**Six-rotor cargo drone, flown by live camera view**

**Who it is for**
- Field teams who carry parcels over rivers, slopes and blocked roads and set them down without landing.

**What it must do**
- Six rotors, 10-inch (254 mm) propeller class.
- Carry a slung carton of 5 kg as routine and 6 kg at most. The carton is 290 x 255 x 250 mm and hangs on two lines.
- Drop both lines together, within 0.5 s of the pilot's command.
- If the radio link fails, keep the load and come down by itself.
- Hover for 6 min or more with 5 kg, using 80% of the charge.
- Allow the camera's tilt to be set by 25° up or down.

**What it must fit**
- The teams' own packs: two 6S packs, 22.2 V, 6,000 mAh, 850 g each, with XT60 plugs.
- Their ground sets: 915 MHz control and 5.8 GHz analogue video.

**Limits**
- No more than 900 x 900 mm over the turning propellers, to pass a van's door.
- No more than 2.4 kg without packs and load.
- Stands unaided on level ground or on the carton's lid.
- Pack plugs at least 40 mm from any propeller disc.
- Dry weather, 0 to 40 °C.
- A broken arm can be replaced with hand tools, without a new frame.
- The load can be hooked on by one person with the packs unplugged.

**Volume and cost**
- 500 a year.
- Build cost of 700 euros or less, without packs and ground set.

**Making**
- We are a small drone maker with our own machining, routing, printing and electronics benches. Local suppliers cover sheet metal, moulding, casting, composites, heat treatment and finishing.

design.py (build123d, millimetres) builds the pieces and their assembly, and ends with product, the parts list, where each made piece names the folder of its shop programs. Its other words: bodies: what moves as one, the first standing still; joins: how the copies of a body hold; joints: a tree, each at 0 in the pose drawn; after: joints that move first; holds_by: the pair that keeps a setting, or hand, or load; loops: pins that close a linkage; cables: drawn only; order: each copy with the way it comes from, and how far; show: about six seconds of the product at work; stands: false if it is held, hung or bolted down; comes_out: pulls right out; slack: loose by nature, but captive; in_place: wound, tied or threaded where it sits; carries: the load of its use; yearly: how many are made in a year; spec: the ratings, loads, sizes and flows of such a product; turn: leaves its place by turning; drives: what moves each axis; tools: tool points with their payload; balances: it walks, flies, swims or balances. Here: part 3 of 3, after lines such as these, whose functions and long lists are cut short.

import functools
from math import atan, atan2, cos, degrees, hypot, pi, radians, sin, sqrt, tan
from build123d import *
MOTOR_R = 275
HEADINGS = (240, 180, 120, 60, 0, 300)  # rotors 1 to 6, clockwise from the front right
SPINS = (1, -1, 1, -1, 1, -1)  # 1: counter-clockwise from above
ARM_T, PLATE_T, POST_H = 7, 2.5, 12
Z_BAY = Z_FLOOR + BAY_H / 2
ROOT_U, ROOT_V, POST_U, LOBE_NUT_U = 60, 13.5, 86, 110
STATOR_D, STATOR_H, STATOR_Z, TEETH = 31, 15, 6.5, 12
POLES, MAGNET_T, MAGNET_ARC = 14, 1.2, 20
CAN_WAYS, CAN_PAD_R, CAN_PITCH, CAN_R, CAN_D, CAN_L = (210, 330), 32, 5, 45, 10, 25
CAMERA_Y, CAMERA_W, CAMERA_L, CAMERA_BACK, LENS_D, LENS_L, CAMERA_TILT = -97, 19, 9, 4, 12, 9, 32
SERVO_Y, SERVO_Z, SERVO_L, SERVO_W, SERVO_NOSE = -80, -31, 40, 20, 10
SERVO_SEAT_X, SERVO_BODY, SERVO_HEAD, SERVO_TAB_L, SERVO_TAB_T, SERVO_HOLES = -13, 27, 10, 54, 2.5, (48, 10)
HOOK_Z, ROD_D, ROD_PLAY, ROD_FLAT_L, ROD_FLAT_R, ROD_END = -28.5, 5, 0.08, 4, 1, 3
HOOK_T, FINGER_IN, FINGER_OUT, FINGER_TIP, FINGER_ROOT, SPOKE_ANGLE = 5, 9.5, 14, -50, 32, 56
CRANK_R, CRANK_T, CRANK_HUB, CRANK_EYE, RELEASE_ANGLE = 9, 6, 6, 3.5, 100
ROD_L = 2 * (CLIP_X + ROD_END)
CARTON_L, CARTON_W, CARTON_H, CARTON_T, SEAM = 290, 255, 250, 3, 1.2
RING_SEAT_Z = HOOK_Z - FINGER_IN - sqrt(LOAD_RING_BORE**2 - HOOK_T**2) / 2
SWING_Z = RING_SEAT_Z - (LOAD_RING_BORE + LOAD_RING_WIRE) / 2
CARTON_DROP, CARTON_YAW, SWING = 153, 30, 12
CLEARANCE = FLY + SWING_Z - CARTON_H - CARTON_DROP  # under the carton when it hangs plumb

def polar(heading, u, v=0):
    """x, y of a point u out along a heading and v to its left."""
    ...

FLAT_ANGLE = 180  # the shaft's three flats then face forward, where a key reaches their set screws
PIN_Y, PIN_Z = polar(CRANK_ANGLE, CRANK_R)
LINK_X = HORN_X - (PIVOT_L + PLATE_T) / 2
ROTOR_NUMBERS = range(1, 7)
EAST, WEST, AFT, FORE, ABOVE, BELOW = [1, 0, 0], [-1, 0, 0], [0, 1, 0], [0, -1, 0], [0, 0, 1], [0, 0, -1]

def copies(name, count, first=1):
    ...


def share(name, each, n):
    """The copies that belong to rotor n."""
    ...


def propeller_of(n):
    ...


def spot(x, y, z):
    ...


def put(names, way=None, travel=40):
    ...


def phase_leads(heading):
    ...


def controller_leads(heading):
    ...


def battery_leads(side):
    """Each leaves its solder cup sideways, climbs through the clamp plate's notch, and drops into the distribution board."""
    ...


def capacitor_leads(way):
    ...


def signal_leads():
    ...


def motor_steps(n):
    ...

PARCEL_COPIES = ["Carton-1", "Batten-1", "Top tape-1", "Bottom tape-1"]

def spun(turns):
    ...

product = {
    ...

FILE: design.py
    "joints": [
        *[{"name": f"rotor {n}", "type": "hinge", "on": "frame", "moves": f"rotor {n}", "at": spot(*polar(h, MOTOR_R), STATOR_Z + STATOR_H / 2), "axis": [0, 0, spin]}
          for n, h, spin in zip(ROTOR_NUMBERS, HEADINGS, SPINS)],
        {"name": "camera tilt", "type": "hinge", "on": "frame", "moves": "camera", "at": spot(0, CAMERA_Y, Z_BAY), "axis": WEST, "range": [-CAMERA_TILT, CAMERA_TILT], "holds_by": ["Camera cheek-1", "Camera-1"]},  # set with its two screws eased
        {"name": "release", "type": "hinge", "on": "frame", "moves": "horn", "at": spot(SERVO_SEAT_X - SERVO_HEAD, SERVO_Y, SERVO_Z), "axis": EAST, "range": [0, RELEASE_ANGLE]},
        {"name": "link", "type": "hinge", "on": "horn", "moves": "link", "at": spot(LINK_X + PLATE_T / 2, SERVO_Y + PIN_Y, SERVO_Z + PIN_Z), "axis": EAST},
        {"name": "hooks", "type": "hinge", "on": "frame", "moves": "hooks", "at": spot(0, 0, HOOK_Z), "axis": EAST},
        {"name": "drop", "type": "slide", "on": "frame", "moves": "rings", "at": spot(0, 0, RING_SEAT_Z), "axis": BELOW,
         "range": [0, CLEARANCE], "after": {"release": RELEASE_ANGLE}, "comes_out": True, "holds_by": "load"},
        {"name": "swing", "type": "hinge", "on": "rings", "moves": "load", "at": spot(0, 0, SWING_Z), "axis": EAST, "slack": True},
    ],
    "loops": [{"between": ["link", "hooks"], "at": spot(LINK_X + PLATE_T / 2, PIN_Y, HOOK_Z + PIN_Z), "axis": EAST}],
    "drives": [
        *[{"joint": f"rotor {n}", "by": [f"Stator core-{n}", share("Magnet", POLES, n)[0]], "rated": 0.32, "peak": 0.69, "speed": 22700 * 6} for n in ROTOR_NUMBERS],
        {"joint": "release", "by": ["Servo case-1", "Servo horn-1"], "rated": 0.7, "peak": 2.0, "speed": 350},
    ],
    "tools": [{"on": "Hook shaft-1", "at": spot(0, 0, HOOK_Z), "payload_kg": 6}],  # the rings pull through the shaft's axis, so the servo meets only friction: 0.6 N m at most, dry
    "balances": True,
    "stands": False,  # it hangs on its rotors; it has no legs, and parks on the hangers' skids and the release housing's feet
    # Rails. Pack: two 6S 6000 mAh packs in parallel on the XT60 plugs and 10 AWG leads, 22.2 V; hover takes 75 A with 5 kg and 90 A with 6 kg. The deck's straps are empty.
    #   Shunts on the distribution board measure the whole current, to 390 A. By that reading the flight controller holds the six motors together to the plugs' 120 A,
    #   and allows 160 A for ten seconds; the motors' 65 A peak is for one or two at a time, to hold the attitude. The slack of the packs' own leads goes under the rear strap.
    #   5 V 1 A: fused converter on the distribution board, for camera, flight controller and receiver; it and USB each feed the last two through a diode.
    #   6 V 3 A: a second fused converter, for the servo.  3.3 V 0.3 A: on the flight controller.
    # Motors 1 to 6: one 80 A speed controller each, three 16 AWG phase leads; a 14 AWG pair and a signal pair from the distribution board, all soldered. No brakes or encoders: back-EMF.
    #   The motors' path has no fuse, which would drop the aircraft; the flight controller counts the charge, and warns at 3.5 V a cell.
    # Servo: three-core lead with a plug under the belly. Camera, receiver, video signal, USB port: plugs on the flight controller, which has a spare socket for a satellite receiver and compass.
    #   Transmitter and its fan: pack voltage through a fuse, pigtail to the mast.
    # Stop: the receiver's disarm channel ends the six motor signals; unplugging the packs isolates. If the link is lost, the hooks stay shut,
    #   and the aircraft levels, sinks at 1.5 m/s by its barometer and disarms on the ground.
    "cables": [
        *battery_leads(-1), *battery_leads(1),
        *[lead for h in HEADINGS for lead in controller_leads(h) + phase_leads(h)],
        *[lead for way in CAN_WAYS for lead in capacitor_leads(way)],
        *signal_leads(),
    ],
    "order": [
        put("Bottom plate-1"),
        put(["Cable grommet-1", "Insulator-1"], ABOVE),
        *[put(name, ABOVE) for name in copies("Arm", 6)],
        {"group": "clamp", "steps": [put("Clamp plate-1"), put(copies("Press nut", 18) + ["USB port-1"], ABOVE), put(copies("Port screw", 2), BELOW)]},
        put("@clamp", ABOVE),
        put(copies("Short standoff", 6) + copies("Long standoff", 4), ABOVE),
        *[step for k, outward in ((1, WEST), (2, EAST)) for step in (
            {"group": f"hanger {k}", "steps": [put(f"Hanger-{k}"), put(f"Bush-{k}", outward)]}, put(f"@hanger {k}", BELOW))],
        put(["Release housing-1", "Servo plug-1", "Aerial holder-1"], BELOW),
        put(copies("Screw sleeve", 6), BELOW),
        put(copies("Arm screw", 12) + copies("Standoff screw", 6) + copies("Long arm screw", 6) + copies("Nose screw", 2) + copies("Tail screw", 2) + copies("Stack screw", 4), BELOW),
        put(copies("Tip guard", 6), BELOW),
        put(copies("Guard sleeve", 24), BELOW),
        *[step for n in ROTOR_NUMBERS for step in ({"group": f"motor {n}", "steps": motor_steps(n)}, put(f"@motor {n}", ABOVE))],
        put(copies("Motor screw", 24), BELOW),
        put(copies("Wire cover", 6) + copies("Lower spacer", 4) + ["Plug holder-1"], ABOVE),
        # All leads are soldered into the distribution board on the bench, over a preheater; they are inspected from both sides and clipped to 1 mm, and the harness goes in whole.
        # Only the phase leads are soldered in the frame, to the speed controllers' open ends
        put(["Distribution board-1"] + copies("Speed controller", 6) + copies("Capacitor", 2) + copies("Battery plug", 2), ABOVE),
        put(copies("Upper spacer", 4) + ["Receiver-1", "Video transmitter-1"], ABOVE),
        put(copies("Transmitter screw", 4), BELOW),
        {"group": "controller", "steps": [put("Flight controller-1"), put(copies("Grommet", 4), ABOVE)]},
        put("@controller", ABOVE),
        put(copies("Stack nut", 4), ABOVE),
        {"group": "nose", "steps": [put("Camera-1"), put("Camera cheek-1", EAST), put("Camera cheek-2", WEST), put("Wave washer-1", EAST), put("Wave washer-2", WEST),
                                     put("Camera screw-1", EAST), put("Camera screw-2", WEST)]},
        put("@nose", ABOVE),
        *[step for k in (1, 2) for step in (
            {"group": f"hook {k}", "steps": [put(f"Hook-{k}"), {**put(f"Load ring-{k}", FORE, 20), "turn": {"at": spot(0, 0, HOOK_Z), "axis": WEST, "angle": 80}}]},
            put(f"@hook {k}", BELOW))],
        put("Crank-1", BELOW),
        put("Hook shaft-1", EAST, ROD_L + 10),
        put(copies("E-clip", 2), [0, *polar(FLAT_ANGLE + 180, 1)], 15),
        put(copies("Set screw", 3), FORE, 20),
        put(["Servo case-1", "Servo horn-1"], BELOW),
        put(copies("Servo screw", 4), WEST),
        {"put": ["Link-1"], "path": [[-8, 0, 0], [0, 0, 6], [0, -110, 0]]},
        put(copies("Shoulder screw", 2), WEST, 12),
        put("Receiver aerial-1", AFT, 15),
        {"group": "foot", "steps": [put("Mast foot-1"), put("SMA jack-1", BELOW), put("SMA nut-1", ABOVE)]},
        {"group": "deck", "steps": [put("Top plate-1"), put(copies("Buckle", 2), ABOVE), {"put": copies("Strap", 2), "in_place": "threaded"}]},
        put("@deck", ABOVE),
        put("@foot", ABOVE),
        put(copies("Screw sleeve", 2, first=7), ABOVE),
        put(copies("Deck screw", 4) + copies("Flush deck screw", 4) + copies("Mast screw", 2), ABOVE),
        put(["Mast plug-1", "Mast-1"], ABOVE),
        put([propeller_of(n) for n in ROTOR_NUMBERS], ABOVE),  # each is balanced on a mandrel first
        put(copies("Propeller nut", 6), ABOVE),
        {"group": "parcel", "steps": [put(PARCEL_COPIES), put(copies("Screw eye", 2), [0, *polar(90 - SWING, 1)])]},
        put("@parcel", FORE, CARTON_L),
        {"put": copies("Sling line", 2), "in_place": "threaded"},
    ],
    "show": [
        {"move": {**spun(2), "camera tilt": -25}, "seconds": 1.5, "steady": True},
        {"move": {**spun(5), "swing": SWING}, "seconds": 1.5, "steady": True},
        {"move": {**spun(7), "release": RELEASE_ANGLE}, "seconds": 1, "steady": True},
        {"move": {**spun(8), "drop": CLEARANCE}, "seconds": 0.5, "steady": True},
        {"move": {**spun(11), "camera tilt": 0}, "seconds": 1.5, "steady": True},
    ],
    "carries": [{"on": copies("Hook", 2), "newtons": 60}],
    "spec": {
        "grams": 1750 + 160 + 335,
        "volts": 22.2,
        "loads": [{"on": f"Hook-{k}", "newtons": 100, "way": [side * 0.4, 0, -0.9], "at": spot(side * ROOT_U, 0, HOOK_Z - FINGER_IN)} for k, side in ((1, -1), (2, 1))],  # three times 6 kg, along the lines
        "work": [{"drive": "release", "by": "motor", "out": "hooks", "travel": RELEASE_ANGLE, "newtons": 600, "rated": 700}],
        "mates": [["Flight controller-1", "holes 30.5"], ["Motor base-1", "PCD 19"]],
    },
}
